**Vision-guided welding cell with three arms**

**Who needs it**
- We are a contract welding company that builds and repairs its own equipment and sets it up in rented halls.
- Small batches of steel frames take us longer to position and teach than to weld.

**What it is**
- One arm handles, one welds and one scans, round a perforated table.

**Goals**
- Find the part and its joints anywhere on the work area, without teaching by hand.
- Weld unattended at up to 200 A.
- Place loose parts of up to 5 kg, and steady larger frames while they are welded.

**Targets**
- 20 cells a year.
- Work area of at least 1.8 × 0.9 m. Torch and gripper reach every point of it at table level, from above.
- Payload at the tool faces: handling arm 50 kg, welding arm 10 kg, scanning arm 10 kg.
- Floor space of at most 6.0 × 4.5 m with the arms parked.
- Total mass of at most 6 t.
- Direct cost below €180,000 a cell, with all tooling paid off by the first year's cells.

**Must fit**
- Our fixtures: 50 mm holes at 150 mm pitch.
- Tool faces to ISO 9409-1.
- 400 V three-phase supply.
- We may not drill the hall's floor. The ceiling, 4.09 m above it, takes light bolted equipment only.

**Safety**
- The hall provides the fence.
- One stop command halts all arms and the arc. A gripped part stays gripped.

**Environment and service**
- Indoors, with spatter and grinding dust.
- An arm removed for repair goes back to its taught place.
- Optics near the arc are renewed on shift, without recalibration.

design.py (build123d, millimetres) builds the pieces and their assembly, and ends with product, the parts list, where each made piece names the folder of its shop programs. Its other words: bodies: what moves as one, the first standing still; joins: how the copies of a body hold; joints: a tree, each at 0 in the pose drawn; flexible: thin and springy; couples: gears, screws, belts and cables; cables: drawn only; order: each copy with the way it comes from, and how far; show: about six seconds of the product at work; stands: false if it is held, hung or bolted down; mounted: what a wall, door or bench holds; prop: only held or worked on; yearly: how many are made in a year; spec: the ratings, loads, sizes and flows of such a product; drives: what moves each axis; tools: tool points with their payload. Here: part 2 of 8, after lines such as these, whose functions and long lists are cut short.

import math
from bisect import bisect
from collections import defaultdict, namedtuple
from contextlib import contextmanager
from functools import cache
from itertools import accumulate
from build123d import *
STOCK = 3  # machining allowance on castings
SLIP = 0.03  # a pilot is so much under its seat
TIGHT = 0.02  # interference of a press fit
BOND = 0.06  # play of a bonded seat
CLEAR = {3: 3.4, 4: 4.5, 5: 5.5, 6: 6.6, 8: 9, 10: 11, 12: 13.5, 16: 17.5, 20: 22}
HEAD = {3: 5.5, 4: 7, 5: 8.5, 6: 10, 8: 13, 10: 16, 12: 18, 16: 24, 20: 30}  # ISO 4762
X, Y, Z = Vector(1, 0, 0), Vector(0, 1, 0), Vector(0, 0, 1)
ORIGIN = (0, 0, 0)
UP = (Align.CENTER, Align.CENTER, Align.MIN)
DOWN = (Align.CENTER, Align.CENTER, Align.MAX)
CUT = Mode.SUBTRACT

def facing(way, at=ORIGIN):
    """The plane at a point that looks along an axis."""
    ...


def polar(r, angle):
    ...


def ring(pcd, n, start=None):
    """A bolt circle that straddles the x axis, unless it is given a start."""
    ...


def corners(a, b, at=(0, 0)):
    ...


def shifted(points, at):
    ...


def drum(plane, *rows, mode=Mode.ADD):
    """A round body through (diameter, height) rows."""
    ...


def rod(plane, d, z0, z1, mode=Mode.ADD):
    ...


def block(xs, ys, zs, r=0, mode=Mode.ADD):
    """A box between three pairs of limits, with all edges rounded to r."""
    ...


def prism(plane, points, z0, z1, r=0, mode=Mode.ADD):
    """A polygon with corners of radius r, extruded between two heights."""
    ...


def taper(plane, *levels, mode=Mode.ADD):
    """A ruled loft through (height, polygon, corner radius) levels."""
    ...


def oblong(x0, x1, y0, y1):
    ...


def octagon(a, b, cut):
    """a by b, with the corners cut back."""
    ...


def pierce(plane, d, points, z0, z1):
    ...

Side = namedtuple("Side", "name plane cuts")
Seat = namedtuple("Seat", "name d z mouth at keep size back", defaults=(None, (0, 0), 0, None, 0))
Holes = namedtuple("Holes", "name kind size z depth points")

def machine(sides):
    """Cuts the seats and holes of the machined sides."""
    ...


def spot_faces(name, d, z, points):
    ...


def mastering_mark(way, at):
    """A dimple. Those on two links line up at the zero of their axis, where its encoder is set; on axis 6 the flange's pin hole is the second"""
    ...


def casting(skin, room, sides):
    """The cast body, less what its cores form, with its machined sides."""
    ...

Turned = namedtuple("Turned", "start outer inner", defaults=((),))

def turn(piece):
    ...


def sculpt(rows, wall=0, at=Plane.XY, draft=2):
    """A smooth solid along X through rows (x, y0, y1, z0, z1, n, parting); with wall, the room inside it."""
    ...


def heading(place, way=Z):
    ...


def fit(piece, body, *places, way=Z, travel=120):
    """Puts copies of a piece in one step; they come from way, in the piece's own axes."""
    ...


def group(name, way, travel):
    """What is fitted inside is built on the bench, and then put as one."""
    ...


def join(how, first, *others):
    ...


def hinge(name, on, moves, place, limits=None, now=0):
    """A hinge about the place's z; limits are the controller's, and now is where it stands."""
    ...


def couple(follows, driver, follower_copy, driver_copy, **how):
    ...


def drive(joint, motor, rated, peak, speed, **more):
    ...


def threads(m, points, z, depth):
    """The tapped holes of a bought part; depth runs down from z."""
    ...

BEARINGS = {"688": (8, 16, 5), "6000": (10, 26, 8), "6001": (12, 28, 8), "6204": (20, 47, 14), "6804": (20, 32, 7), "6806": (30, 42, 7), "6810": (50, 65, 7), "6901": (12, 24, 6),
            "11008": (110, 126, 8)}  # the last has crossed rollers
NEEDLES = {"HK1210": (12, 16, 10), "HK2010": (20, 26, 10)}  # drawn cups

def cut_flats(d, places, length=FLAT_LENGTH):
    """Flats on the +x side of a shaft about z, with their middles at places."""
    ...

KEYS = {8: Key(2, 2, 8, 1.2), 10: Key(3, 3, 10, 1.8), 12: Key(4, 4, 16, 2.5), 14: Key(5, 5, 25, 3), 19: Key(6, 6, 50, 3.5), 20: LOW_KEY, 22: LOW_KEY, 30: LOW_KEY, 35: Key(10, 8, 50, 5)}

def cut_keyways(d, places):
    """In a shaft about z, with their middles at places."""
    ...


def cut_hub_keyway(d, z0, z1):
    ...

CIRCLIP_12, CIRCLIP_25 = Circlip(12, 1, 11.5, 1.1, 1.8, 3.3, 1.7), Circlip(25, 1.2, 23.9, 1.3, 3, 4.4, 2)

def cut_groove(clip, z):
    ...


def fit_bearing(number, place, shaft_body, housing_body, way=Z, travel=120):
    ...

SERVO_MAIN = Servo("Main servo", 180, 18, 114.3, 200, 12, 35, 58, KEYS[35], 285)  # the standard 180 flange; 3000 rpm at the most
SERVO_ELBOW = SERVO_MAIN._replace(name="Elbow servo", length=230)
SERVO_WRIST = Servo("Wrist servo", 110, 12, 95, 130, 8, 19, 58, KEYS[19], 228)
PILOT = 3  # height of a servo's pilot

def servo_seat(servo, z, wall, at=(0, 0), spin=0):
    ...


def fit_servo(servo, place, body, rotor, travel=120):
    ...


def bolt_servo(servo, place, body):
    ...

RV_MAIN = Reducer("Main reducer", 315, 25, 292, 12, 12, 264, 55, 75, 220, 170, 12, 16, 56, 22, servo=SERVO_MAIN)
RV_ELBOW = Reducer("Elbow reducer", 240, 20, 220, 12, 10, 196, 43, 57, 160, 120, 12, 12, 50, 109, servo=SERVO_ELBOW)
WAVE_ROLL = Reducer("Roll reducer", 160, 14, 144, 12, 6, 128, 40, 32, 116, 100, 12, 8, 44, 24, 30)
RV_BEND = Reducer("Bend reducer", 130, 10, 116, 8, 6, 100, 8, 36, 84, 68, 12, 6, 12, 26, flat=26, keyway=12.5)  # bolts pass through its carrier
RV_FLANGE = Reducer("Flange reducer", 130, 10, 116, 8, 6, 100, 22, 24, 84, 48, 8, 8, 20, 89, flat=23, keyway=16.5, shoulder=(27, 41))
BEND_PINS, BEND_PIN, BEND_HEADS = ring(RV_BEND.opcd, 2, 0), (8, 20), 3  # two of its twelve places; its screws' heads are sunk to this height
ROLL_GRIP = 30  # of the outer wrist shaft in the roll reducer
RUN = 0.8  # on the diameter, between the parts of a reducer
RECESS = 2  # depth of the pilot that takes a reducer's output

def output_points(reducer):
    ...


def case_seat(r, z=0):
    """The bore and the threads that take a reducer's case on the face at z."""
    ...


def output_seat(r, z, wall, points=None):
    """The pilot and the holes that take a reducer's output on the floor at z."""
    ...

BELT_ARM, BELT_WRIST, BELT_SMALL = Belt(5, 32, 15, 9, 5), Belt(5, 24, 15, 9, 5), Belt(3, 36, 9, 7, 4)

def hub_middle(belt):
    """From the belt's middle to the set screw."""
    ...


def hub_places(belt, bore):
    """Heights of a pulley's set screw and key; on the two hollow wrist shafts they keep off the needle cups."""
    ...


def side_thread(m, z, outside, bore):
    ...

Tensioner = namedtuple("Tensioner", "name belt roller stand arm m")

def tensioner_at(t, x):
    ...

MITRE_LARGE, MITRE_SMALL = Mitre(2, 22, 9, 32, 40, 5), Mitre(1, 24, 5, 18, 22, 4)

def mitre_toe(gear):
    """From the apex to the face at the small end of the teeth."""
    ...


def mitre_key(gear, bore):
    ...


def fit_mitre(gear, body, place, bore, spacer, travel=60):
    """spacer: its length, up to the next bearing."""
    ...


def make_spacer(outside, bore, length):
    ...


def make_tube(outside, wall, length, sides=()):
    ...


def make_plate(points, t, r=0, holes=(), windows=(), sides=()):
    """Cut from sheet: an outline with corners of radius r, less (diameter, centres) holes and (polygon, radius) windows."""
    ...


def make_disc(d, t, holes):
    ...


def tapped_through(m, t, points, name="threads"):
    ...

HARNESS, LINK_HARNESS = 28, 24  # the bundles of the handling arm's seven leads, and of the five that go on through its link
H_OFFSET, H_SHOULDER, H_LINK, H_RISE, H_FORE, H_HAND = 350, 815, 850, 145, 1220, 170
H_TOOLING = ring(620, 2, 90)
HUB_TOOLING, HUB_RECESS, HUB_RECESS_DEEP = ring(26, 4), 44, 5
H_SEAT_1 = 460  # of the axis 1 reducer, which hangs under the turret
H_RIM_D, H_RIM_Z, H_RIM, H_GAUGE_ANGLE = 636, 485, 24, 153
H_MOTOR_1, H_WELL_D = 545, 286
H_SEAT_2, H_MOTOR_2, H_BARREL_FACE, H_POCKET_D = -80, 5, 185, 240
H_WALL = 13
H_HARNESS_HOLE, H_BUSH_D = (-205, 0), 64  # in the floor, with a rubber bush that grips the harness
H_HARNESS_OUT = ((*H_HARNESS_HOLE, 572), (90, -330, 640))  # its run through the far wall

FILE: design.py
H_TRUNK = [  # z, x0, x1, y0, y1, n, widest line
    (500, -294, 296, -292, 292, 2.05, 0),
    (580, -246, 366, -266, 274, 2.4, 0),
    (670, -150, 430, -236, 244, 2.9, 0),
    (760, -52, 462, -204, 212, 3.2, 0),
    (850, 62, 460, -168, 184, 3.2, 0),
    (912, 165, 440, -120, 166, 3, 10),
    (948, 262, 410, -60, 140, 2.5, 30),
]
H_RELIEF = [(-120, 858), (190, 713), (244, 470), (700, 470), (700, 1100), (-120, 1100)]  # x, z of the room in which the link swings
UPRIGHT = Plane(ORIGIN, x_dir=Z, z_dir=Y)
H_AXIS_2 = facing(Y, (H_OFFSET, 0, H_SHOULDER))


@cache
def h_turret_skin():
    with BuildPart() as skin:
        add(sculpt(H_TRUNK, at=UPRIGHT))
        drum(H_AXIS_2, (322, H_SEAT_2 - STOCK), (322, H_SEAT_2 + 20), (286, H_BARREL_FACE - 6), (274, H_BARREL_FACE))
        drum(Plane.XY, (326, H_SEAT_1 - STOCK), (330, H_RIM_Z), (H_RIM_D, H_RIM_Z), (H_RIM_D - 2, H_RIM_Z + H_RIM - 4), (H_RIM_D - 10, H_RIM_Z + H_RIM))
        prism(facing(-Y), H_RELIEF, 96, 400, mode=CUT)
        rod(H_AXIS_2, 340, -120, H_SEAT_2 - STOCK, CUT)
        block((-312, -180), (-108, 108), (H_RIM_Z + 2, 582), 5)  # harness outlet
        prism(Plane.XY.rotated((0, 0, H_GAUGE_ANGLE)), oblong(290, H_RIM_D / 2 + 4, -26, 26), H_SEAT_1 + 3, H_RIM_Z + 6, 4)  # lug for the mastering gauge, over the base's post
        block((40, 66), (225, 286), (570, 665), 6)  # pads of the fork-lift pockets
        block((-105, -50), (190, 266), (572, 650), 6)
        block((-100, -76), (200, 280), (545, 600), 6)
        block((-120, -80), (-256, -205), (570, 615), 6)
    return skin.part


@cache
def h_turret_room():
    with BuildPart() as room:
        add(sculpt(H_TRUNK[:5], H_WALL, at=UPRIGHT))
        prism(facing(-Y), shifted(H_RELIEF, (-H_WALL, -10)), 96 - H_WALL, 400, mode=CUT)
        rod(H_AXIS_2, 332, -200, H_MOTOR_2 + STOCK, CUT)
        rod(Plane.XY, H_WELL_D, H_MOTOR_1, 1000)
        rod(H_AXIS_2, H_POCKET_D, H_MOTOR_2 + STOCK, H_BARREL_FACE + 50)
        drum(Plane.XY, (700, 400), (700, H_RIM_Z + H_RIM - 6), (330, H_RIM_Z + H_RIM - 6), (300, H_MOTOR_1 + STOCK), mode=CUT)  # the floor
        for plane, seat, motor in ((Plane.XY, H_SEAT_1, H_MOTOR_1), (H_AXIS_2, H_SEAT_2, H_MOTOR_2)):
            floor = seat + RV_MAIN.depth + 1.5 - STOCK
            drum(plane, (RV_MAIN.body - 2 * STOCK, seat - 50), (RV_MAIN.body - 2 * STOCK, floor), (SERVO_MAIN.pilot - 2 * STOCK, floor), (SERVO_MAIN.pilot - 2 * STOCK, motor + 10))
        rod(facing(Z, (*H_HARNESS_HOLE, 0)), H_BUSH_D, H_RIM_Z - 70, 530)
        rod(Plane(H_HARNESS_OUT[0], z_dir=Vector(H_HARNESS_OUT[1]) - H_HARNESS_OUT[0]), 44, 240, 370)
    return room.part


def motor_side(name, plane, servo, z, wall):
    """The spot face, pilot and threads of a servo."""
    return Side(name, plane, [Seat("servo face", 2 * round(0.66 * servo.flange), z, keep=servo.pilot - 20), *servo_seat(servo, z, wall)])


def reducer_side(name, plane, r, z, face):
    return Side(name, plane, [Seat("reducer face", face, z, keep=r.body - 20), *case_seat(r, z)])


H_TURRET_SIDES = [
    Side("tooling", Plane.XY, [Holes("tooling holes", "drill", CLEAR[6], H_RIM_Z + H_RIM, H_RIM + 1, H_TOOLING)]),
    reducer_side("axis 1 reducer", facing(-Z), RV_MAIN, -H_SEAT_1, 340),
    motor_side("axis 1 servo", Plane.XY, SERVO_MAIN, H_MOTOR_1, 8),
    reducer_side("axis 2 reducer", facing(-Y, H_AXIS_2.origin), RV_MAIN, -H_SEAT_2, 336),
    motor_side("axis 2 servo", H_AXIS_2, SERVO_MAIN, H_MOTOR_2, 8),
    mastering_mark(X, (H_RIM_D / 2 - 0.5, 0, H_RIM_Z + 9)), mastering_mark(X, (H_OFFSET + 161, H_SEAT_2 + 10, H_SHOULDER)),
]


def make_handling_turret():
    with BuildPart() as turret:
        casting(h_turret_skin(), h_turret_room(), H_TURRET_SIDES)
    return turret.part


# ---------------------------------------------------------------- link arm
H_SEAT_3, H_MOTOR_3 = -88, 72
H_LINK_IN, H_LINK_OUT = -106, -252  # faces of the hubs
H_HUB_WALL = 26  # under the output screws
H_LINK_ROWS = [(0, -240, -116, -156, 156, 4, 0), (200, -244, -114, -148, 148, 4, 0), (450, -242, -114, -136, 136, 4, 0), (680, -238, -114, -128, 128, 4, 0), (850, -234, -116, -121, 121, 4, 0)]
H_HUBS = [(0, RV_MAIN, -H_SEAT_2, 344, 216), (H_LINK, RV_ELBOW, -H_SEAT_3, 268, 170)]  # x, reducer, its seat, hub and pocket diameters
H_LID_T = 3


def hub_tooling(hubs):
    return [at for x, *_ in hubs for at in shifted(HUB_TOOLING, (x, 0))]


def tooling_side(hubs, wall):
    return Side("tooling", facing(Y), [Holes("tooling holes", "drill", CLEAR[6], -seat - r.outz - HUB_RECESS_DEEP, wall, shifted(HUB_TOOLING, (x, 0))) for x, r, seat, *_ in hubs])


def hub_seats(hubs, relief, wall):
    """Relief, pilot and screw holes for the reducer's output in each hub of a link."""
    return [cut._replace(at=(x, 0), keep=HUB_RECESS - 2) if isinstance(cut, Seat) else cut._replace(points=shifted(cut.points, (x, 0))) for x, r, seat, *_ in hubs
            for cut in (Seat("relief", r.body + relief, RECESS - seat - r.outz), *output_seat(r, -seat - r.outz, wall + STOCK))]


def lid_screws(pocket):
    return ring(pocket + 26, 4)


@cache
def h_link_skin():
    with BuildPart() as skin:
        add(sculpt(H_LINK_ROWS))
        for x, r, seat, hub, pocket in H_HUBS:
            drum(facing(-Y, (x, 0, 0)), (hub - 6, -H_LINK_IN), (hub, 3 - H_LINK_IN), (hub, 205), (hub - 16, 235), (pocket + 50, STOCK - H_LINK_OUT))
        block((150, 196), (-135, -100), (-44, 44), 5)  # boss on the inner face
        prism(facing(-Y), [(690, 100), (700, 186), (750, 196), (850, 110)], 140, 200, 8)  # lug behind the elbow
    return skin.part


@cache
def h_link_room():
    with BuildPart() as room:
        add(sculpt(H_LINK_ROWS, 11))
        for x, r, seat, hub, pocket in H_HUBS:
            plane, floor = facing(-Y, (x, 0, 0)), seat + r.outz
            rod(plane, hub + 4, 0, floor + H_HUB_WALL + STOCK, CUT)
            rod(plane, pocket, floor + H_HUB_WALL + STOCK, 50 - H_LINK_OUT)
            drum(plane, (r.od + 4, 50), (r.od + 4, seat + r.ft + r.m + 4), (r.body + 8, seat + r.ft + r.m + 8), (r.body + 8, floor - RECESS - STOCK))
            rod(plane, HUB_RECESS, 50, floor + HUB_RECESS_DEEP)
    return room.part


H_LINK_SIDES = [
    tooling_side(H_HUBS, H_HUB_WALL),
    Side("reducer side", facing(Y), hub_seats(H_HUBS, 4, H_HUB_WALL)),
    Side("lid side", facing(-Y), [cut for x, r, seat, hub, pocket in H_HUBS for cut in (
        Seat("lid face", pocket + 70, -H_LINK_OUT, at=(x, 0), keep=pocket - 10),
        *spot_faces("screw seats", HEAD[r.om] + 4, seat + r.outz + H_HUB_WALL, shifted(output_points(r), (x, 0))),
        Holes("lid screws", "tap", 6, -H_LINK_OUT, 12, shifted(lid_screws(pocket), (x, 0))))]),
    *(mastering_mark(-Z, (x, H_LINK_IN - 10, -hub / 2)) for x, _, _, hub, _ in H_HUBS),
]


def make_handling_link():
    with BuildPart() as link:
        casting(h_link_skin(), h_link_room(), H_LINK_SIDES)
    return link.part


H_GROMMET, H_HARNESS_Y = 48, -206  # hole for the harness in each lid, and its run in the link


def make_link_lid(k):
    pocket = H_HUBS[k][4]
    return make_disc(pocket + 46, H_LID_T, [(H_GROMMET, [(0, 0)]), (CLEAR[6], lid_screws(pocket))])


def make_grommet(hole, wall, bore, lip):
    with BuildPart() as grommet:
        turn(Turned(-lip, [(hole + 2 * lip, 0), (hole, wall), (hole + 2 * lip, wall + lip)], [(bore, wall + lip)]))
    return grommet.part


# ---------------------------------------------------------------- forearm
H_BACK, H_PLATE_T, H_BELT_SPAN = -115, 15, 160  # rear face; the motor plate; from the middle servo to the other two
H_SEAT_4 = H_FORE - 302
H_NOSE = H_SEAT_4 + 26
H_BEARING_X = -56  # rear face of the outer shaft's bearing
H_ROLL_AXIS = facing(X, (0, 0, H_RISE))
H_REAR = facing(-X, (0, 0, H_RISE))
H_PLATE_SCREWS = [(-68, 0), (0, -68), (46, 88), (-46, 88)]
H_THROAT = [(-20, -66, 66, -112, 150, 4, 60), (110, -66, 66, -62, 150, 4, 70), (230, -58, 58, 22, 150, 3, 90), (420, -36, 36, 66, 150, 2.5, 110)]
H_SERVO_SEAT = SERVO_ELBOW.flange + 4
# Two clamps hold the harness on the tube's upper flank, inboard of the link's swing: x of their screws, y and z of the harness
H_CLAMPS, H_RUN, CLAMP_BAND, CLAMP_EYE = (130, -88), (-76, 228), (15, 2), 27
H_CLAMP_Y, H_CLAMP_Z = H_RUN[0] + CLAMP_EYE, H_RUN[1] + LINK_HARNESS / 2
H_TUBE = [(176, H_BACK - STOCK), (186, 0), (192, 150), (182, 330), (176, 450), (176, H_NOSE - 10), (170, H_NOSE)]  # diameter, x


@cache
def h_forearm_skin():
    with BuildPart() as skin:
        drum(H_ROLL_AXIS, *H_TUBE)
        drum(facing(Y), (248, H_SEAT_3 - STOCK), (252, -20), (244, 50), (236, H_MOTOR_3 + STOCK))
        add(sculpt(H_THROAT))
        prism(facing(X), oblong(-58, 58, -76, 150), H_BACK - STOCK, -30, 14)  # case of the lower belt
        block((270, 300), (-28, 28), (200, 250), 5)  # pads for a supplementary load
        block((-70, -40), (-45, 45), (190, 250), 5)
        for x in H_CLAMPS:
            block((x - 10, x + 10), (H_CLAMP_Y - 10, H_CLAMP_Y + 10), (200, H_CLAMP_Z), 2)
        block((-200, H_BACK - STOCK), (-100, 100), (-100, 100), mode=CUT)
    return skin.part


@cache
def h_forearm_room():
    r = WAVE_ROLL
    with BuildPart() as room:
        drum(H_ROLL_AXIS, (36, H_BEARING_X - 10), (36, -38), (160, -30), (170, 150), (160, 330), (156, 450), (156, H_SEAT_4 - 80), (r.body - 2 * STOCK, H_SEAT_4 - 45),
             (r.body - 2 * STOCK, H_SEAT_4 + STOCK), (r.od - 4, H_SEAT_4 + STOCK), (r.od - 4, H_NOSE + 60))
        add(sculpt(H_THROAT, 11))
        rod(facing(Y), 236, -120, 120, CUT)
        block((0, H_SERVO_SEAT / 2 + 14), (H_MOTOR_3 - 12, 120), (0, H_SERVO_SEAT / 2 + 14), mode=CUT)  # the tube keeps its wall behind the servo's seat
        floor = H_SEAT_3 + RV_ELBOW.depth + 1.5 - STOCK
        drum(facing(Y), (RV_ELBOW.body - 2 * STOCK, H_SEAT_3 - 50), (RV_ELBOW.body - 2 * STOCK, floor), (206, floor + 8), (206, 36), (SERVO_ELBOW.pilot - 2 * STOCK, 50), (SERVO_ELBOW.pilot - 2 * STOCK, H_MOTOR_3 + 50))
        prism(facing(X), [(-34, -52), (34, -52), (34, H_RISE - 34), (120, H_RISE - 34), (120, H_RISE + 34), (-34, H_RISE + 34)], H_BACK - 50, H_BEARING_X - STOCK, 10)  # the belts run here
    return room.part


H_FOREARM_TOOLING = [(140, 30), (190, 35), (620, H_RISE), (820, H_RISE)]  # x, z
H_PLUG_Y = (54, 47, 81, 81)  # the plugs that shut these holes lie sunk in the wall
H_FOREARM_SIDES = [
    *(Side("tooling", facing(way), [Holes("tooling holes", "drill", CLEAR[6], high, 26, [(x, -way.Y * z)]) for (x, z), high in zip(H_FOREARM_TOOLING, (64, 58, 88, 88))]) for way in (Y, -Y)),
    reducer_side("axis 3 reducer", facing(-Y), RV_ELBOW, -H_SEAT_3, 262),
    Side("axis 3 servo", facing(Y), [Seat("servo face", 24, H_MOTOR_3, size=(H_SERVO_SEAT, H_SERVO_SEAT)), *servo_seat(SERVO_ELBOW, H_MOTOR_3, 8)]),
    Side("rear", H_REAR, [Seat("plate face", 24, -H_BACK, at=(0, 66), size=(200, 340)), Seat("boss", 60, -H_BEARING_X), Seat("bearing seat", 42 + BOND, -H_BEARING_X - 7, -H_BEARING_X),
                          Holes("plate screws", "tap", 8, -H_BACK, 18, H_PLATE_SCREWS)]),
    Side("nose", H_ROLL_AXIS, [Seat("counterbore", WAVE_ROLL.od + 2, H_SEAT_4, keep=110), *case_seat(WAVE_ROLL, H_SEAT_4)]),
    Side("harness clamps", Plane.XY, [Holes("clamp screws", "tap", 6, H_CLAMP_Z, 11, [(x, H_CLAMP_Y) for x in H_CLAMPS])]),
    mastering_mark(X, (124, H_SEAT_3 + 8, 0)), mastering_mark(-Z, (H_NOSE - 16, 0, H_RISE - 88)),
]


def make_handling_forearm():
    with BuildPart() as forearm:
        casting(h_forearm_skin(), h_forearm_room(), H_FOREARM_SIDES)
    return forearm.part


def make_harness_clamp():
    """A rubber-lined P-clip; its screw's hole lies at the origin."""
    (wide, t), loop = CLAMP_BAND, facing(X, (0, -CLAMP_EYE, -LINK_HARNESS / 2))
    with BuildPart() as clip:
        rod(loop, LINK_HARNESS + 2 * t, -wide / 2, wide / 2)
        block((-wide / 2, wide / 2), (-CLAMP_EYE, wide / 2), (0, t))
        rod(loop, LINK_HARNESS - 0.4, -wide, wide, CUT)
        pierce(Plane.XY, CLEAR[6], [(0, 0)], 0, t)
    return clip.part


H_SERVOS = {"roll": (0, H_BELT_SPAN), "bend": (H_BELT_SPAN, 0), "flange": (0, 0)}  # on the motor plate
H_BELT_X = {"roll": -76.5, "bend": -95.5}
H_STAND = 60  # the middle servo stands off, over its coupling
H_PLATE = [(-82, -52), (-52, -82), (60, -82), (84, -57), (217, -57), (217, 57), (84, 57), (58, 84), (58, 217), (-58, 217), (-58, 84), (-82, 60)]
H_COVER_SCREWS, INSERT = [(96, -43), (96, 43)], (5, 4, 8)
FLOAT = 1.2  # on the pilot of a belt's servo, which is pushed outward to tension the belt before its screws are tightened
H_PLATE_SIDES = [
    Side("pilots", Plane.XY, [Seat("servo pilot", SERVO_WRIST.pilot + FLOAT * (name in H_BELT_X), -1, H_PLATE_T, at, SERVO_WRIST.pilot - 10) for name, at in H_SERVOS.items()]),
    tapped_through(8, H_PLATE_T, [p for at in H_SERVOS.values() for p in shifted(ring(SERVO_WRIST.pcd, 4), at)]),
    Side("countersinks", Plane.XY, [Holes("plate screws", "sink", 8, H_PLATE_T - 0.2, H_PLATE_T, H_PLATE_SCREWS), Holes("cover screws", "drill", CLEAR[4], H_PLATE_T, H_PLATE_T + 0.5, H_COVER_SCREWS)]),
]


def make_motor_plate(sides=H_PLATE_SIDES):
    return make_plate(H_PLATE, H_PLATE_T, 8, [(SERVO_WRIST.pilot - 2 * STOCK, H_SERVOS.values())], sides=sides)


STAND_OFF = Turned(-PILOT, [(SERVO_WRIST.pilot - 2 * SLIP, 0), (146, H_STAND)], [(70, H_STAND - PILOT - 1), (SERVO_WRIST.pilot, H_STAND)])
COUPLING_X, COUPLING_D, COUPLING_HUBS, COUPLING_LOCKS = -165, 40, ((0, 17), (34, 50)), (8.5, 42)
COUPLING_BORES = (SERVO_WRIST.shaft, 12)
STAND_OFF_SIDES = [
    Side("servo side", Plane.XY, [Holes("servo screws", "drill", CLEAR[8], H_STAND, H_STAND + 0.1, ring(SERVO_WRIST.pcd, 4))]),
    Side("key hole", facing(X), [Holes("way for the key", "drill", 10, 73, 40, [(0, H_BACK - H_PLATE_T - COUPLING_X - COUPLING_LOCKS[0])])]),
]
COUPLING_THREADS = [thread for z, bore in zip(COUPLING_LOCKS, COUPLING_BORES) for thread in side_thread(5, z, COUPLING_D, bore)]


def make_coupling():
    """Its bellows take up the offset between servo and shaft, and the warm forearm's growth."""
    (_, near), (far, _) = COUPLING_HUBS
    with BuildPart() as coupling:
        drum(Plane.XY, *((COUPLING_D - 2 - 6 * (k % 2), near + (far - near) * k / 10) for k in range(11)))
        rod(Plane.XY, COUPLING_D - 9, near, far, CUT)
        for (z0, z1), bore, z in zip(COUPLING_HUBS, COUPLING_BORES, COUPLING_LOCKS):
            rod(Plane.XY, COUPLING_D, z0, z1)
            rod(Plane.XY, bore, z0, z1, CUT)
            cut_hub_keyway(bore, z0, z1)
            rod(facing(X, (0, 0, z)), 5, 0, COUPLING_D, CUT)
    return coupling.part


def make_insert():
    with BuildPart() as insert:
        Cylinder(INSERT[0] / 2, INSERT[2], align=DOWN)
        Hole(INSERT[1] / 2)
    return insert.part


def make_belt_cover():
    """The gusset round the belt of the near servo; its axes are the forearm's."""
    with BuildPart() as cover:
        for wall, mode in ((0, Mode.ADD), (5, CUT)):
            taper(H_ROLL_AXIS, (H_BACK - wall, oblong(40, 216 - wall, wall - 52, 52 - wall), 8 - wall), (-62 - wall / 2, oblong(40, 212 - wall, wall - 52, 52 - wall), 8 - wall),
                  (30 - 2 * wall, oblong(40, 104 - wall, wall - 26, 26 - wall), 8 - wall), mode=mode)
        drum(H_ROLL_AXIS, *((d + 0.6, x) for d, x in H_TUBE[:3]), mode=CUT)
        rod(facing(Y), 246, 0, H_MOTOR_3 + STOCK + 1.5, CUT)  # the elbow's hub
        pierce(H_ROLL_AXIS, 12, shifted(ring(SERVO_WRIST.pcd, 4), H_SERVOS["bend"]), H_BACK, H_BACK + 1)
        for y, z in H_COVER_SCREWS:  # bosses of the threaded inserts
            rod(facing(X, (0, y, H_RISE + z)), 12, H_BACK, H_BACK + 14)
        pierce(H_ROLL_AXIS, INSERT[0], H_COVER_SCREWS, H_BACK, H_BACK + INSERT[2] + 2)
    return cover.part


H_APEX = {"bend": -205, "flange": -135}  # of the bevel pairs, from the wrist's centre
H_PILOT_X = -104  # rear face of the bearing that carries the inner shaft ahead of its gear
H_SHAFTS = {  # outside, wall, rear end, front end
    "roll": (30, 2.5, H_BELT_X["roll"] - 8.5, H_SEAT_4 - WAVE_ROLL.depth - WAVE_ROLL.tail + ROLL_GRIP),
    "bend": (20, 2.5, H_BELT_X["bend"] - 17.5, H_FORE + H_APEX["bend"] - 17),
    "flange": (12, 0, COUPLING_X + COUPLING_HUBS[1][0], H_FORE + H_PILOT_X + BEARINGS["6901"][2] - 0.5),
}
# A screw in the inner shaft's end draws that bearing, a ground spacer and the pinion tight against a circlip; the bearing stops on a shoulder of the wrist
PINION_SPACER, END_WASHER = round(H_PILOT_X - H_APEX["flange"] + mitre_toe(MITRE_LARGE), 1), (15, 5.3, 1.2)
PINION_CLIP_Z = H_FORE + H_APEX["flange"] - MITRE_LARGE.back - H_SHAFTS["flange"][2]  # from the shaft's rear end
H_CUPS = {"roll": "HK2010", "bend": "HK1210"}
ROLL_JOURNAL = H_SHAFTS["roll"][0] - BOND, H_BEARING_X + BEARINGS["6806"][2] - H_SHAFTS["roll"][2]  # diameter and length, ground for the bonded bearing
H_BUSHES = {"roll": (20, [1 / 2]), "bend": (12, [1 / 3, 2 / 3])}  # bore and places along the tube: they keep the shaft inside it from whirling


def shaft_length(name):
    return H_SHAFTS[name][3] - H_SHAFTS[name][2]


def needle_seats(name):
    """A drawn cup in each end of a tubular shaft carries the shaft inside it."""
    _, outside, width = NEEDLES[H_CUPS[name]]
    ends = ((facing(-Z), 0), (Plane.XY, shaft_length(name)))
    return [Side(f"end {k}", plane, [Seat("needle seat", outside, z - width)]) for k, (plane, z) in enumerate(ends, 1)]


def shaft_hubs(name):
    """(set screw, key) of the pulley or the coupling, and of the reducer or the mitre gear, from the shaft's rear end."""
    d, _, rear, front = H_SHAFTS[name]
    if name == "flange":
        first = COUPLING_X + COUPLING_LOCKS[1], rear + 1 + KEYS[d].long / 2
    else:
        first = [H_BELT_X[name] + z * (-1 if name == "roll" else 1) for z in hub_places(BELT_ARM, d)]
    last = (None, front - ROLL_GRIP + 10) if name == "roll" else [H_FORE + H_APEX[name] - z for z in (MITRE_LARGE.back - MITRE_LARGE.m, mitre_key(MITRE_LARGE, d))]
    return [[x and x - rear for x in hub] for hub in (first, last)]


def shaft_flats(name):
    return [screw for screw, _ in shaft_hubs(name) if screw]


def shaft_keys(name):
    return [key for _, key in shaft_hubs(name)]


SHAFT_END_SIDES = [Side("end", Plane.XY, [Holes("end screw", "tap", 5, shaft_length("flange"), 12, [(0, 0)])])]


def make_wrist_shaft(name):
    d, wall = H_SHAFTS[name][:2]
    with BuildPart() as shaft:
        add(make_tube(d, wall, shaft_length(name), needle_seats(name) if wall else SHAFT_END_SIDES))
        if name == "flange":
            cut_groove(CIRCLIP_12, PINION_CLIP_Z - CIRCLIP_12.wide)
        if name == "roll":
            add(make_spacer(d + 2, *ROLL_JOURNAL), mode=CUT)
        cut_flats(d, shaft_flats(name))
        cut_keyways(d, shaft_keys(name))
    return shaft.part


def make_shaft_bush(name):
    """Sintered bronze, as long as its bore is wide."""
    (d, wall, *_), bore = H_SHAFTS[name], H_BUSHES[name][0]
    return make_spacer(d - 2 * wall - BOND, bore + 2 * SLIP, bore)


# ---------------------------------------------------------------- wrist
H_ROLL_FACE = H_SEAT_4 + WAVE_ROLL.outz - H_FORE
H_ROLL_WALL, H_CHEEK_IN, H_CHEEK, H_COVER_Y = 16, 56, 68, 118
H_CHEEK_R, H_CHEEK_REAR = 72, (-212, 58)
H_ROLL_SCREWS = [polar(WAVE_ROLL.opcd / 2, a) for a in (60, 90, 120, 240, 270, 300)]
H_WRIST_COVER_SCREWS = [(x, s * z) for x, z in ((-84, 52), (-236, 40)) for s in (-1, 1)]
CARTRIDGE_D, CARTRIDGE_SCREWS = 50, ring(62, 4)
H_BELT_Y = 103.5
H_TENSIONER, H_TENSIONER_X = Tensioner("Tension arm", BELT_WRIST, 24, H_BELT_Y - H_CHEEK, 24, 6), -95


def cheek(inset, z):
    """The outline of a cheek of the wrist, as a wire at height z."""
    (x, r), lean = H_CHEEK_REAR, math.degrees(math.acos((H_CHEEK_R - H_CHEEK_REAR[1]) / -H_CHEEK_REAR[0]))
    (u, v), big, small = polar(1, 180 - lean), H_CHEEK_R - inset, r - inset
    with BuildLine(Plane.XY.offset(z)) as edge:
        ThreePointArc((big * u, -big * v), (big, 0), (big * u, big * v))
        Line((big * u, big * v), (x + small * u, small * v))
        ThreePointArc((x + small * u, small * v), (x - small, 0), (x + small * u, -small * v))
        Line((x + small * u, -small * v), (big * u, -big * v))
    return edge.wire()


@cache
def h_wrist_skin():
    with BuildPart() as skin:
        drum(facing(X), (134, H_ROLL_FACE - RECESS - STOCK), (134, H_ROLL_FACE + H_ROLL_WALL))
        block((H_ROLL_FACE + 8, -100), (-60, 60), (-35, 35), 6)  # bevel gear chamber
        drum(facing(X), (40, H_PILOT_X), (36, H_PILOT_X + 10))  # boss of the inner shaft's bearing
        for way in (Y, -Y):
            add(facing(way) * Solid.make_loft([cheek(0, H_CHEEK_IN), cheek(0, H_CHEEK + STOCK)]))
    return skin.part


@cache
def h_wrist_room():
    with BuildPart() as room:
        block((H_APEX["bend"] - 32, -108), (-44, 44), (-28, 28), 8)
        rod(facing(X), 52, H_ROLL_FACE - 40, H_APEX["bend"])
        for way, x, d in ((Y, H_APEX["bend"], CARTRIDGE_D), (-Y, H_APEX["flange"], CARTRIDGE_D), (Y, 0, RV_BEND.body), (-Y, 0, CARTRIDGE_D)):
            rod(facing(way, (x, 0, 0)), d - 2 * STOCK, 30, H_CHEEK + 30)
    return room.part


def cartridge_seat(x):
    return [Seat("cartridge bore", CARTRIDGE_D, 42, H_CHEEK, (x, 0)), Holes("cartridge screws", "tap", 5, H_CHEEK, 9, shifted(CARTRIDGE_SCREWS, (x, 0)))]


def cheek_cuts(*cuts):
    return [Seat("cheek", 24, H_CHEEK, at=(-98, 0), size=(360, 164)), *cuts, Holes("cover screws", "tap", 5, H_CHEEK, 9, H_WRIST_COVER_SCREWS),
            Holes("tensioner", "tap through", H_TENSIONER.m, H_CHEEK, 12.5, [tensioner_at(H_TENSIONER, H_TENSIONER_X)])]


H_WRIST_SIDES = [
    Side("near cheek", facing(Y), cheek_cuts(*cartridge_seat(H_APEX["bend"]), Seat("reducer bore", RV_BEND.body, 42, H_CHEEK),
                                             Holes("reducer screws", "tap through", 6, H_CHEEK, 12.5, ring(RV_BEND.pcd, RV_BEND.n)))),
    Side("far cheek", facing(-Y), cheek_cuts(*cartridge_seat(H_APEX["flange"]), *cartridge_seat(0))),
    Side("rear", facing(-X), [Seat("rear face", 150, RECESS - H_ROLL_FACE, keep=40), *output_seat(WAVE_ROLL, -H_ROLL_FACE, H_ROLL_WALL, H_ROLL_SCREWS)]),
    Side("boss", facing(X), [Seat("bearing seat", BEARINGS["6901"][1], H_PILOT_X, H_PILOT_X + 10), Holes("way for the shaft", "drill", 20, H_PILOT_X, 6, [(0, 0)])]),
    mastering_mark(-Z, (H_ROLL_FACE + 8, 0, -67)), mastering_mark(Z, (0, 6 - H_CHEEK, H_CHEEK_R)),
]


def make_handling_wrist():
    with BuildPart() as wrist:
        casting(h_wrist_skin(), h_wrist_room(), H_WRIST_SIDES)
    return wrist.part


def cover_posts(points, m, floor, top, seat):
    """Screw posts from z = floor to top, with the heads sunk to seat."""
    add([Solid.make_cylinder(HEAD[m] / 2 + 2.5, top - floor, Plane((x, y, floor))) for x, y in points])
    pierce(Plane.XY, CLEAR[m], points, floor, top + 20)
    pierce(Plane.XY, HEAD[m] + 1.5, points, seat, top + 20)


def make_wrist_cover():
    with BuildPart() as cover:
        add(Solid.make_loft([cheek(0, H_CHEEK), cheek(1, H_CHEEK + 22), cheek(9, H_COVER_Y - 8), cheek(20, H_COVER_Y)], ruled=True))
        add(Solid.make_loft([cheek(3, H_CHEEK), cheek(4, H_CHEEK + 22), cheek(12, H_COVER_Y - 9), cheek(21, H_COVER_Y - 3)], ruled=True), mode=CUT)
        cover_posts(H_WRIST_COVER_SCREWS, 5, H_CHEEK, H_COVER_Y - 6, H_CHEEK + 8)
    return cover.part


# A bevel gear's cross shaft runs in a cartridge; heights count from the apex
CARTRIDGE_Z = (42, 84)
CARTRIDGE = Turned(CARTRIDGE_Z[0], [(CARTRIDGE_D - 0.01, H_CHEEK), (73, H_CHEEK + 8), (40, CARTRIDGE_Z[1])], [(28, CARTRIDGE_Z[0] + 8), (24, CARTRIDGE_Z[1] - 8), (28, CARTRIDGE_Z[1])])
CARTRIDGE_SIDES = [Side("flange", Plane.XY, [Holes("screws", "drill", CLEAR[5], H_CHEEK + 8, 8.5, CARTRIDGE_SCREWS)])]
CROSS_SHAFT = Turned(17, [(12, CARTRIDGE_Z[0] + 8), (15, CARTRIDGE_Z[1] - 8), (12, H_BELT_Y + 8.5)])
CROSS_FLATS = (MITRE_LARGE.back - MITRE_LARGE.m, H_BELT_Y - hub_middle(BELT_WRIST))
CROSS_KEYS = (mitre_key(MITRE_LARGE, 12), H_BELT_Y + hub_places(BELT_WRIST, 12)[1])

H_SWING_NEAR, H_SWING_FAR, H_SEAT_6 = 42, -54, 128
H_PINION_BEARING = 44


@cache
def h_swing_skin():
    with BuildPart() as skin:
        rod(facing(Y), 96, H_SWING_FAR - STOCK, H_SWING_NEAR + RECESS + STOCK)
        drum(facing(X), (84, 0), (84, 56), (108, 84), (108, 104), (132, 110), (132, H_SEAT_6 + STOCK))
    return skin.part


@cache
def h_swing_room():
    with BuildPart() as room:
        drum(facing(Y), (59, H_SWING_FAR - 30), (59, -38), (66, -32), (66, 20), (54, 26))
        drum(facing(X), (54, 0), (54, H_PINION_BEARING - 4), (41, H_PINION_BEARING - 2), (41, 61), (66, 66), (80, 92), (94, 107), (94, H_SEAT_6 + 30))
    return room.part


H_SWING_SIDES = [
    Side("reducer side", facing(Y), [Seat("hub face", 102, H_SWING_NEAR + RECESS), Seat("output pilot", RV_BEND.outd, H_SWING_NEAR, H_SWING_NEAR + RECESS),
                                     Holes("output screws", "tap", 6, H_SWING_NEAR, 14, output_points(RV_BEND)),
                                     Holes("spring pins", "ream", BEND_PIN[0], H_SWING_NEAR, BEND_PIN[1] / 2, BEND_PINS)]),
    Side("bearing side", facing(-Y), [Seat("hub face", 102, -H_SWING_FAR, keep=50), Seat("bearing seat", 65 + BOND, -H_SWING_FAR - 7, -H_SWING_FAR)]),
    Side("nose", facing(X), [Seat("reducer face", 146, H_SEAT_6, keep=80), *case_seat(RV_FLANGE, H_SEAT_6), Seat("boss", 58, 61), Seat("bearing seat", 47, H_PINION_BEARING - 5, 61)]),
    mastering_mark(Z, (0, H_SWING_FAR + 12, 48)), mastering_mark(Y, (H_SEAT_6 - 9, 66, 0)),
]


def make_swing_frame():
    with BuildPart() as frame:
        casting(h_swing_skin(), h_swing_room(), H_SWING_SIDES)
    return frame.part


# Tool flange to ISO 9409-1-100-6-M8; z = 0 is its face
H_FLANGE_T = H_HAND - H_SEAT_6 - RV_FLANGE.outz
H_TOOL_SCREWS, H_TOOL_PIN, H_TOOL_D, H_TOOL_PILOT = ring(100, 6), (50, 0), 125, 63
PILOT_DEEP = 6  # of the centring bore of a tool flange
H_FLANGE_WALL = H_FLANGE_T - PILOT_DEEP - RV_FLANGE.om  # the output screws' heads lie below that bore
H_FLANGE = Turned(-H_FLANGE_T - RECESS, [(H_TOOL_D, 0)], [(RV_FLANGE.outd, -H_FLANGE_T), (24, -PILOT_DEEP), (H_TOOL_PILOT, 0)])


def sunk_output_screws(r, t, wall):
    """In a tool flange of thickness t."""
    return [*spot_faces("counterbores", HEAD[r.om] + 1, wall - t, output_points(r)), Holes("output screws", "drill", CLEAR[r.om], wall - t, wall + 1, output_points(r))]


H_FLANGE_SIDES = [Side("face", Plane.XY, [*sunk_output_screws(RV_FLANGE, H_FLANGE_T, H_FLANGE_WALL), Holes("tool screws", "tap", 8, 0, 14, H_TOOL_SCREWS),
                                          Holes("pin hole", "ream", 8, 0, 10, [H_TOOL_PIN])])]

# ---------------------------------------------------------------- gripper; x = 0 is the flange's face
# A plate and six bushes insulate it from the arm, so that no welding current passes the bearings; each of the plate's two dowels ends short of the far metal
INSULATOR_T, CRADLE_PIN, PIN_IN_PLATE = 8, (-H_TOOL_PIN[0], 0), 6
INSULATOR = Turned(1 - PILOT_DEEP, [(H_TOOL_PILOT - SLIP, 0), (H_TOOL_D, INSULATOR_T)], [(40, INSULATOR_T)])

INSULATOR_SIDES = [Side("face", Plane.XY, [Holes("screws", "drill", CLEAR[8], INSULATOR_T, INSULATOR_T + 0.5, H_TOOL_SCREWS),
                                           Holes("dowels", "ream", 8, INSULATOR_T, INSULATOR_T + 0.5, [H_TOOL_PIN, CRADLE_PIN])])]
CRADLE_D, CRADLE_SKIRT, CRADLE_WALL, CRADLE_RING, CRADLE_END, CRADLE_RIM = 174, -36, INSULATOR_T + 14, 36, 238, 8
BUSH_D, BUSH_RIM = 11, 3
INSULATING_BUSH = Turned(INSULATOR_T + 0.5, [(BUSH_D - 0.2, CRADLE_WALL), (18, CRADLE_WALL + BUSH_RIM)], [(8.2, CRADLE_WALL + BUSH_RIM)])
ACTUATOR, ACTUATOR_BACK, ACTUATOR_SOCKET, ACTUATOR_GEARS, ACTUATOR_FRONT = 90, 40, 150, 163, 243
ACTUATOR_SCREWS = corners(48, 60, (201, 0))
JAW_T, JAW_REACH, JAW_BAR, JAW_END = 20, 160, 25, 378
JAW_ANGLES, JAW_SHAFT, JAW_SCREWS = (-28, 108), 25, ring(62, 4)  # of the fixed and the driven jaw, from +y toward +z
JAW_KEY, JAW_KEYWAY = 8, JAW_SHAFT / 2 + 3.3  # DIN 6885, 8 x 7


@cache
def cradle_skin():
    with BuildPart() as skin:
        drum(facing(X), (CRADLE_D - 6, CRADLE_SKIRT), (CRADLE_D, CRADLE_SKIRT + 3), (CRADLE_D, CRADLE_END))
        block((CRADLE_RING, CRADLE_END + 1), (-100, 100), (CRADLE_RIM, 100), mode=CUT)
    return skin.part


@cache
def cradle_room():
    with BuildPart() as room:
        rod(facing(X), CRADLE_D - 16, CRADLE_WALL, CRADLE_END + 30)
        block((ACTUATOR_GEARS, CRADLE_END + 30), (-46, 46), (-100, -ACTUATOR / 2 + STOCK), mode=CUT)  # bed of the actuator
        block((ACTUATOR_GEARS - 10, CRADLE_END + 30), (-11, 11), (-60, -30))  # way for the lowest flange screw and its driver
        drum(facing(X), (CRADLE_D - 16, CRADLE_SKIRT - 30), (CRADLE_D - 16, INSULATOR_T - STOCK), (36, INSULATOR_T - STOCK), (36, CRADLE_WALL + 1))
    return room.part


CRADLE_SIDES = [
    Side("flange side", facing(-X), [Seat("plate seat", H_TOOL_D + 2 * SLIP, -INSULATOR_T, STOCK - INSULATOR_T, keep=20),
                                     Holes("bushes", "drill", BUSH_D, -INSULATOR_T, CRADLE_WALL - INSULATOR_T + 1, H_TOOL_SCREWS), Holes("dowel", "ream", 8, -INSULATOR_T, 15, [CRADLE_PIN])]),
    Side("bed", Plane.XY, [Seat("bed", 24, -ACTUATOR / 2, at=(204, 0), size=(104, 104)), Holes("actuator screws", "drill", CLEAR[6], -ACTUATOR / 2, 42, ACTUATOR_SCREWS)]),
    Side("underside", facing(-Z), spot_faces("screw seats", 14, 70, ACTUATOR_SCREWS)),
]


def make_gripper_cradle():
    with BuildPart() as cradle:
        casting(cradle_skin(), cradle_room(), CRADLE_SIDES)
    return cradle.part


def make_gripper_actuator():
    """Servo with brake and a planetary gearbox."""
    with BuildPart() as case:
        prism(facing(X), octagon(ACTUATOR, ACTUATOR, 6), ACTUATOR_GEARS, ACTUATOR_FRONT)
        prism(facing(X), octagon(80, 80, 16), ACTUATOR_BACK, ACTUATOR_GEARS)
        block((ACTUATOR_SOCKET, 205), (-24, 24), (38, 66), 5)  # socket
        rod(facing(X), JAW_SHAFT + RUN, ACTUATOR_GEARS + 10, ACTUATOR_FRONT, CUT)
        pierce(facing(X), 6, JAW_SCREWS, ACTUATOR_FRONT - 14, ACTUATOR_FRONT)
        pierce(Plane.XY, 6, ACTUATOR_SCREWS, -ACTUATOR / 2, 14 - ACTUATOR / 2)
    return case.part


ACTUATOR_THREADS = threads(6, ACTUATOR_SCREWS, -ACTUATOR / 2, -14) + [
    {"male": False, "d": 6, "pitch": 1, "from": [ACTUATOR_FRONT, y, z], "to": [ACTUATOR_FRONT - 14, y, z]} for y, z in JAW_SCREWS]
JAW_X = (ACTUATOR_FRONT, ACTUATOR_FRONT + JAW_T + 2)


def make_gripper_shaft():
    """With its key; its z is the gripper's x."""
    with BuildPart() as shaft:
        turn(Turned(ACTUATOR_GEARS + 11, [(JAW_SHAFT, JAW_X[1] + JAW_T)]))
        block((0, JAW_KEYWAY - 0.3), (-JAW_KEY / 2, JAW_KEY / 2), (JAW_X[1], JAW_X[1] + JAW_T - 1))
    return shaft.part


def jaw_sides(driven):
    if driven:
        return [Side("hub", Plane.XY, [Seat("bore", JAW_SHAFT, -1, JAW_T)]), Side("set screw", facing(-X), [Holes("set screw", "tap through", 8, 26, 14.5, [(0, -JAW_T / 2)])])]
    points = [polar(31, 45 + 90 * k - JAW_ANGLES[0]) for k in range(4)]
    return [Side("hub", Plane.XY, [Seat("way for the shaft and its key", JAW_SHAFT + 8, -1, JAW_T), *spot_faces("screw seats", 11, JAW_T - 7, points), Holes("screws", "drill", CLEAR[6], JAW_T - 7, JAW_T - 6, points)])]


def jaw_blank(driven):
    with BuildPart() as jaw:
        with BuildSketch():
            Circle(26 if driven else 41)
            with Locations(((JAW_REACH + JAW_BAR / 2) / 2, 0)):
                Rectangle(JAW_REACH + JAW_BAR / 2, JAW_BAR)
        extrude(amount=JAW_T)
    return jaw.part


def make_jaw(driven):
    with BuildPart() as jaw:
        add(jaw_blank(driven))
        machine(jaw_sides(driven))
        if driven:
            block((0, JAW_KEYWAY), (-JAW_KEY / 2, JAW_KEY / 2), (0, JAW_T), mode=CUT)
    return jaw.part


def finger_length(driven):
    return JAW_END - JAW_X[driven] - JAW_T


def finger_sides(driven):
    return [Side("end", Plane.XY, [Holes("tip seat", "ream", 10, finger_length(driven), 18, [(0, 0)])])]


def make_finger(driven):
    with BuildPart() as finger:
        Box(JAW_BAR, JAW_BAR, finger_length(driven), align=UP)
        machine(finger_sides(driven))
    return finger.part


JAW_TIP = Turned(-15, [(10 + 2 * TIGHT, 0), (20, 8), (20, 4, 40)])


# ---------------------------------------------------------------- putting the handling arm together
def main_joint(name, on, moves, stator, r, place, servo_place, parts, ratio, limits, now, rating):
    """An axis whose servo drives straight into its reducer; parts: the reducer's copies."""
    rotor = f"{name} rotor"
    motor = fit_servo(r.servo, servo_place, stator, rotor, travel=r.servo.length + 60)
    bolt_servo(r.servo, servo_place, stator)
    join("press", motor[1], parts[2])  # a sliding fit on its key
    hinge(name, on, moves, place, limits, now)
    hinge(rotor, stator, rotor, place)
    couple(rotor, name, parts[2], parts[1], ratio=ratio, unit=True)
    drive(name, motor, *rating)


def fit_cartridge(place, shaft_body):
    """Cartridge, bearings, cross shaft and bevel gear; the pulley follows when it is screwed home."""
    with group(f"{shaft_body} cartridge", heading(place), 90):
        case = fit("Cartridge", "H wrist", place)
        first = fit_bearing("6001", place * Pos(0, 0, CARTRIDGE_Z[0]), shaft_body, "H wrist", -Z, 20)
        shaft = fit("Cross shaft", shaft_body, place)
        second = fit_bearing("6001", place * Pos(0, 0, CARTRIDGE_Z[1] - 8), shaft_body, "H wrist", Z, 50)
        gear = fit_mitre(MITRE_LARGE, shaft_body, place, 12, CARTRIDGE_Z[0] - MITRE_LARGE.back)
    join("press", case, first[1], second[1])
    join("press", shaft, first[0], second[0])
    return case, gear
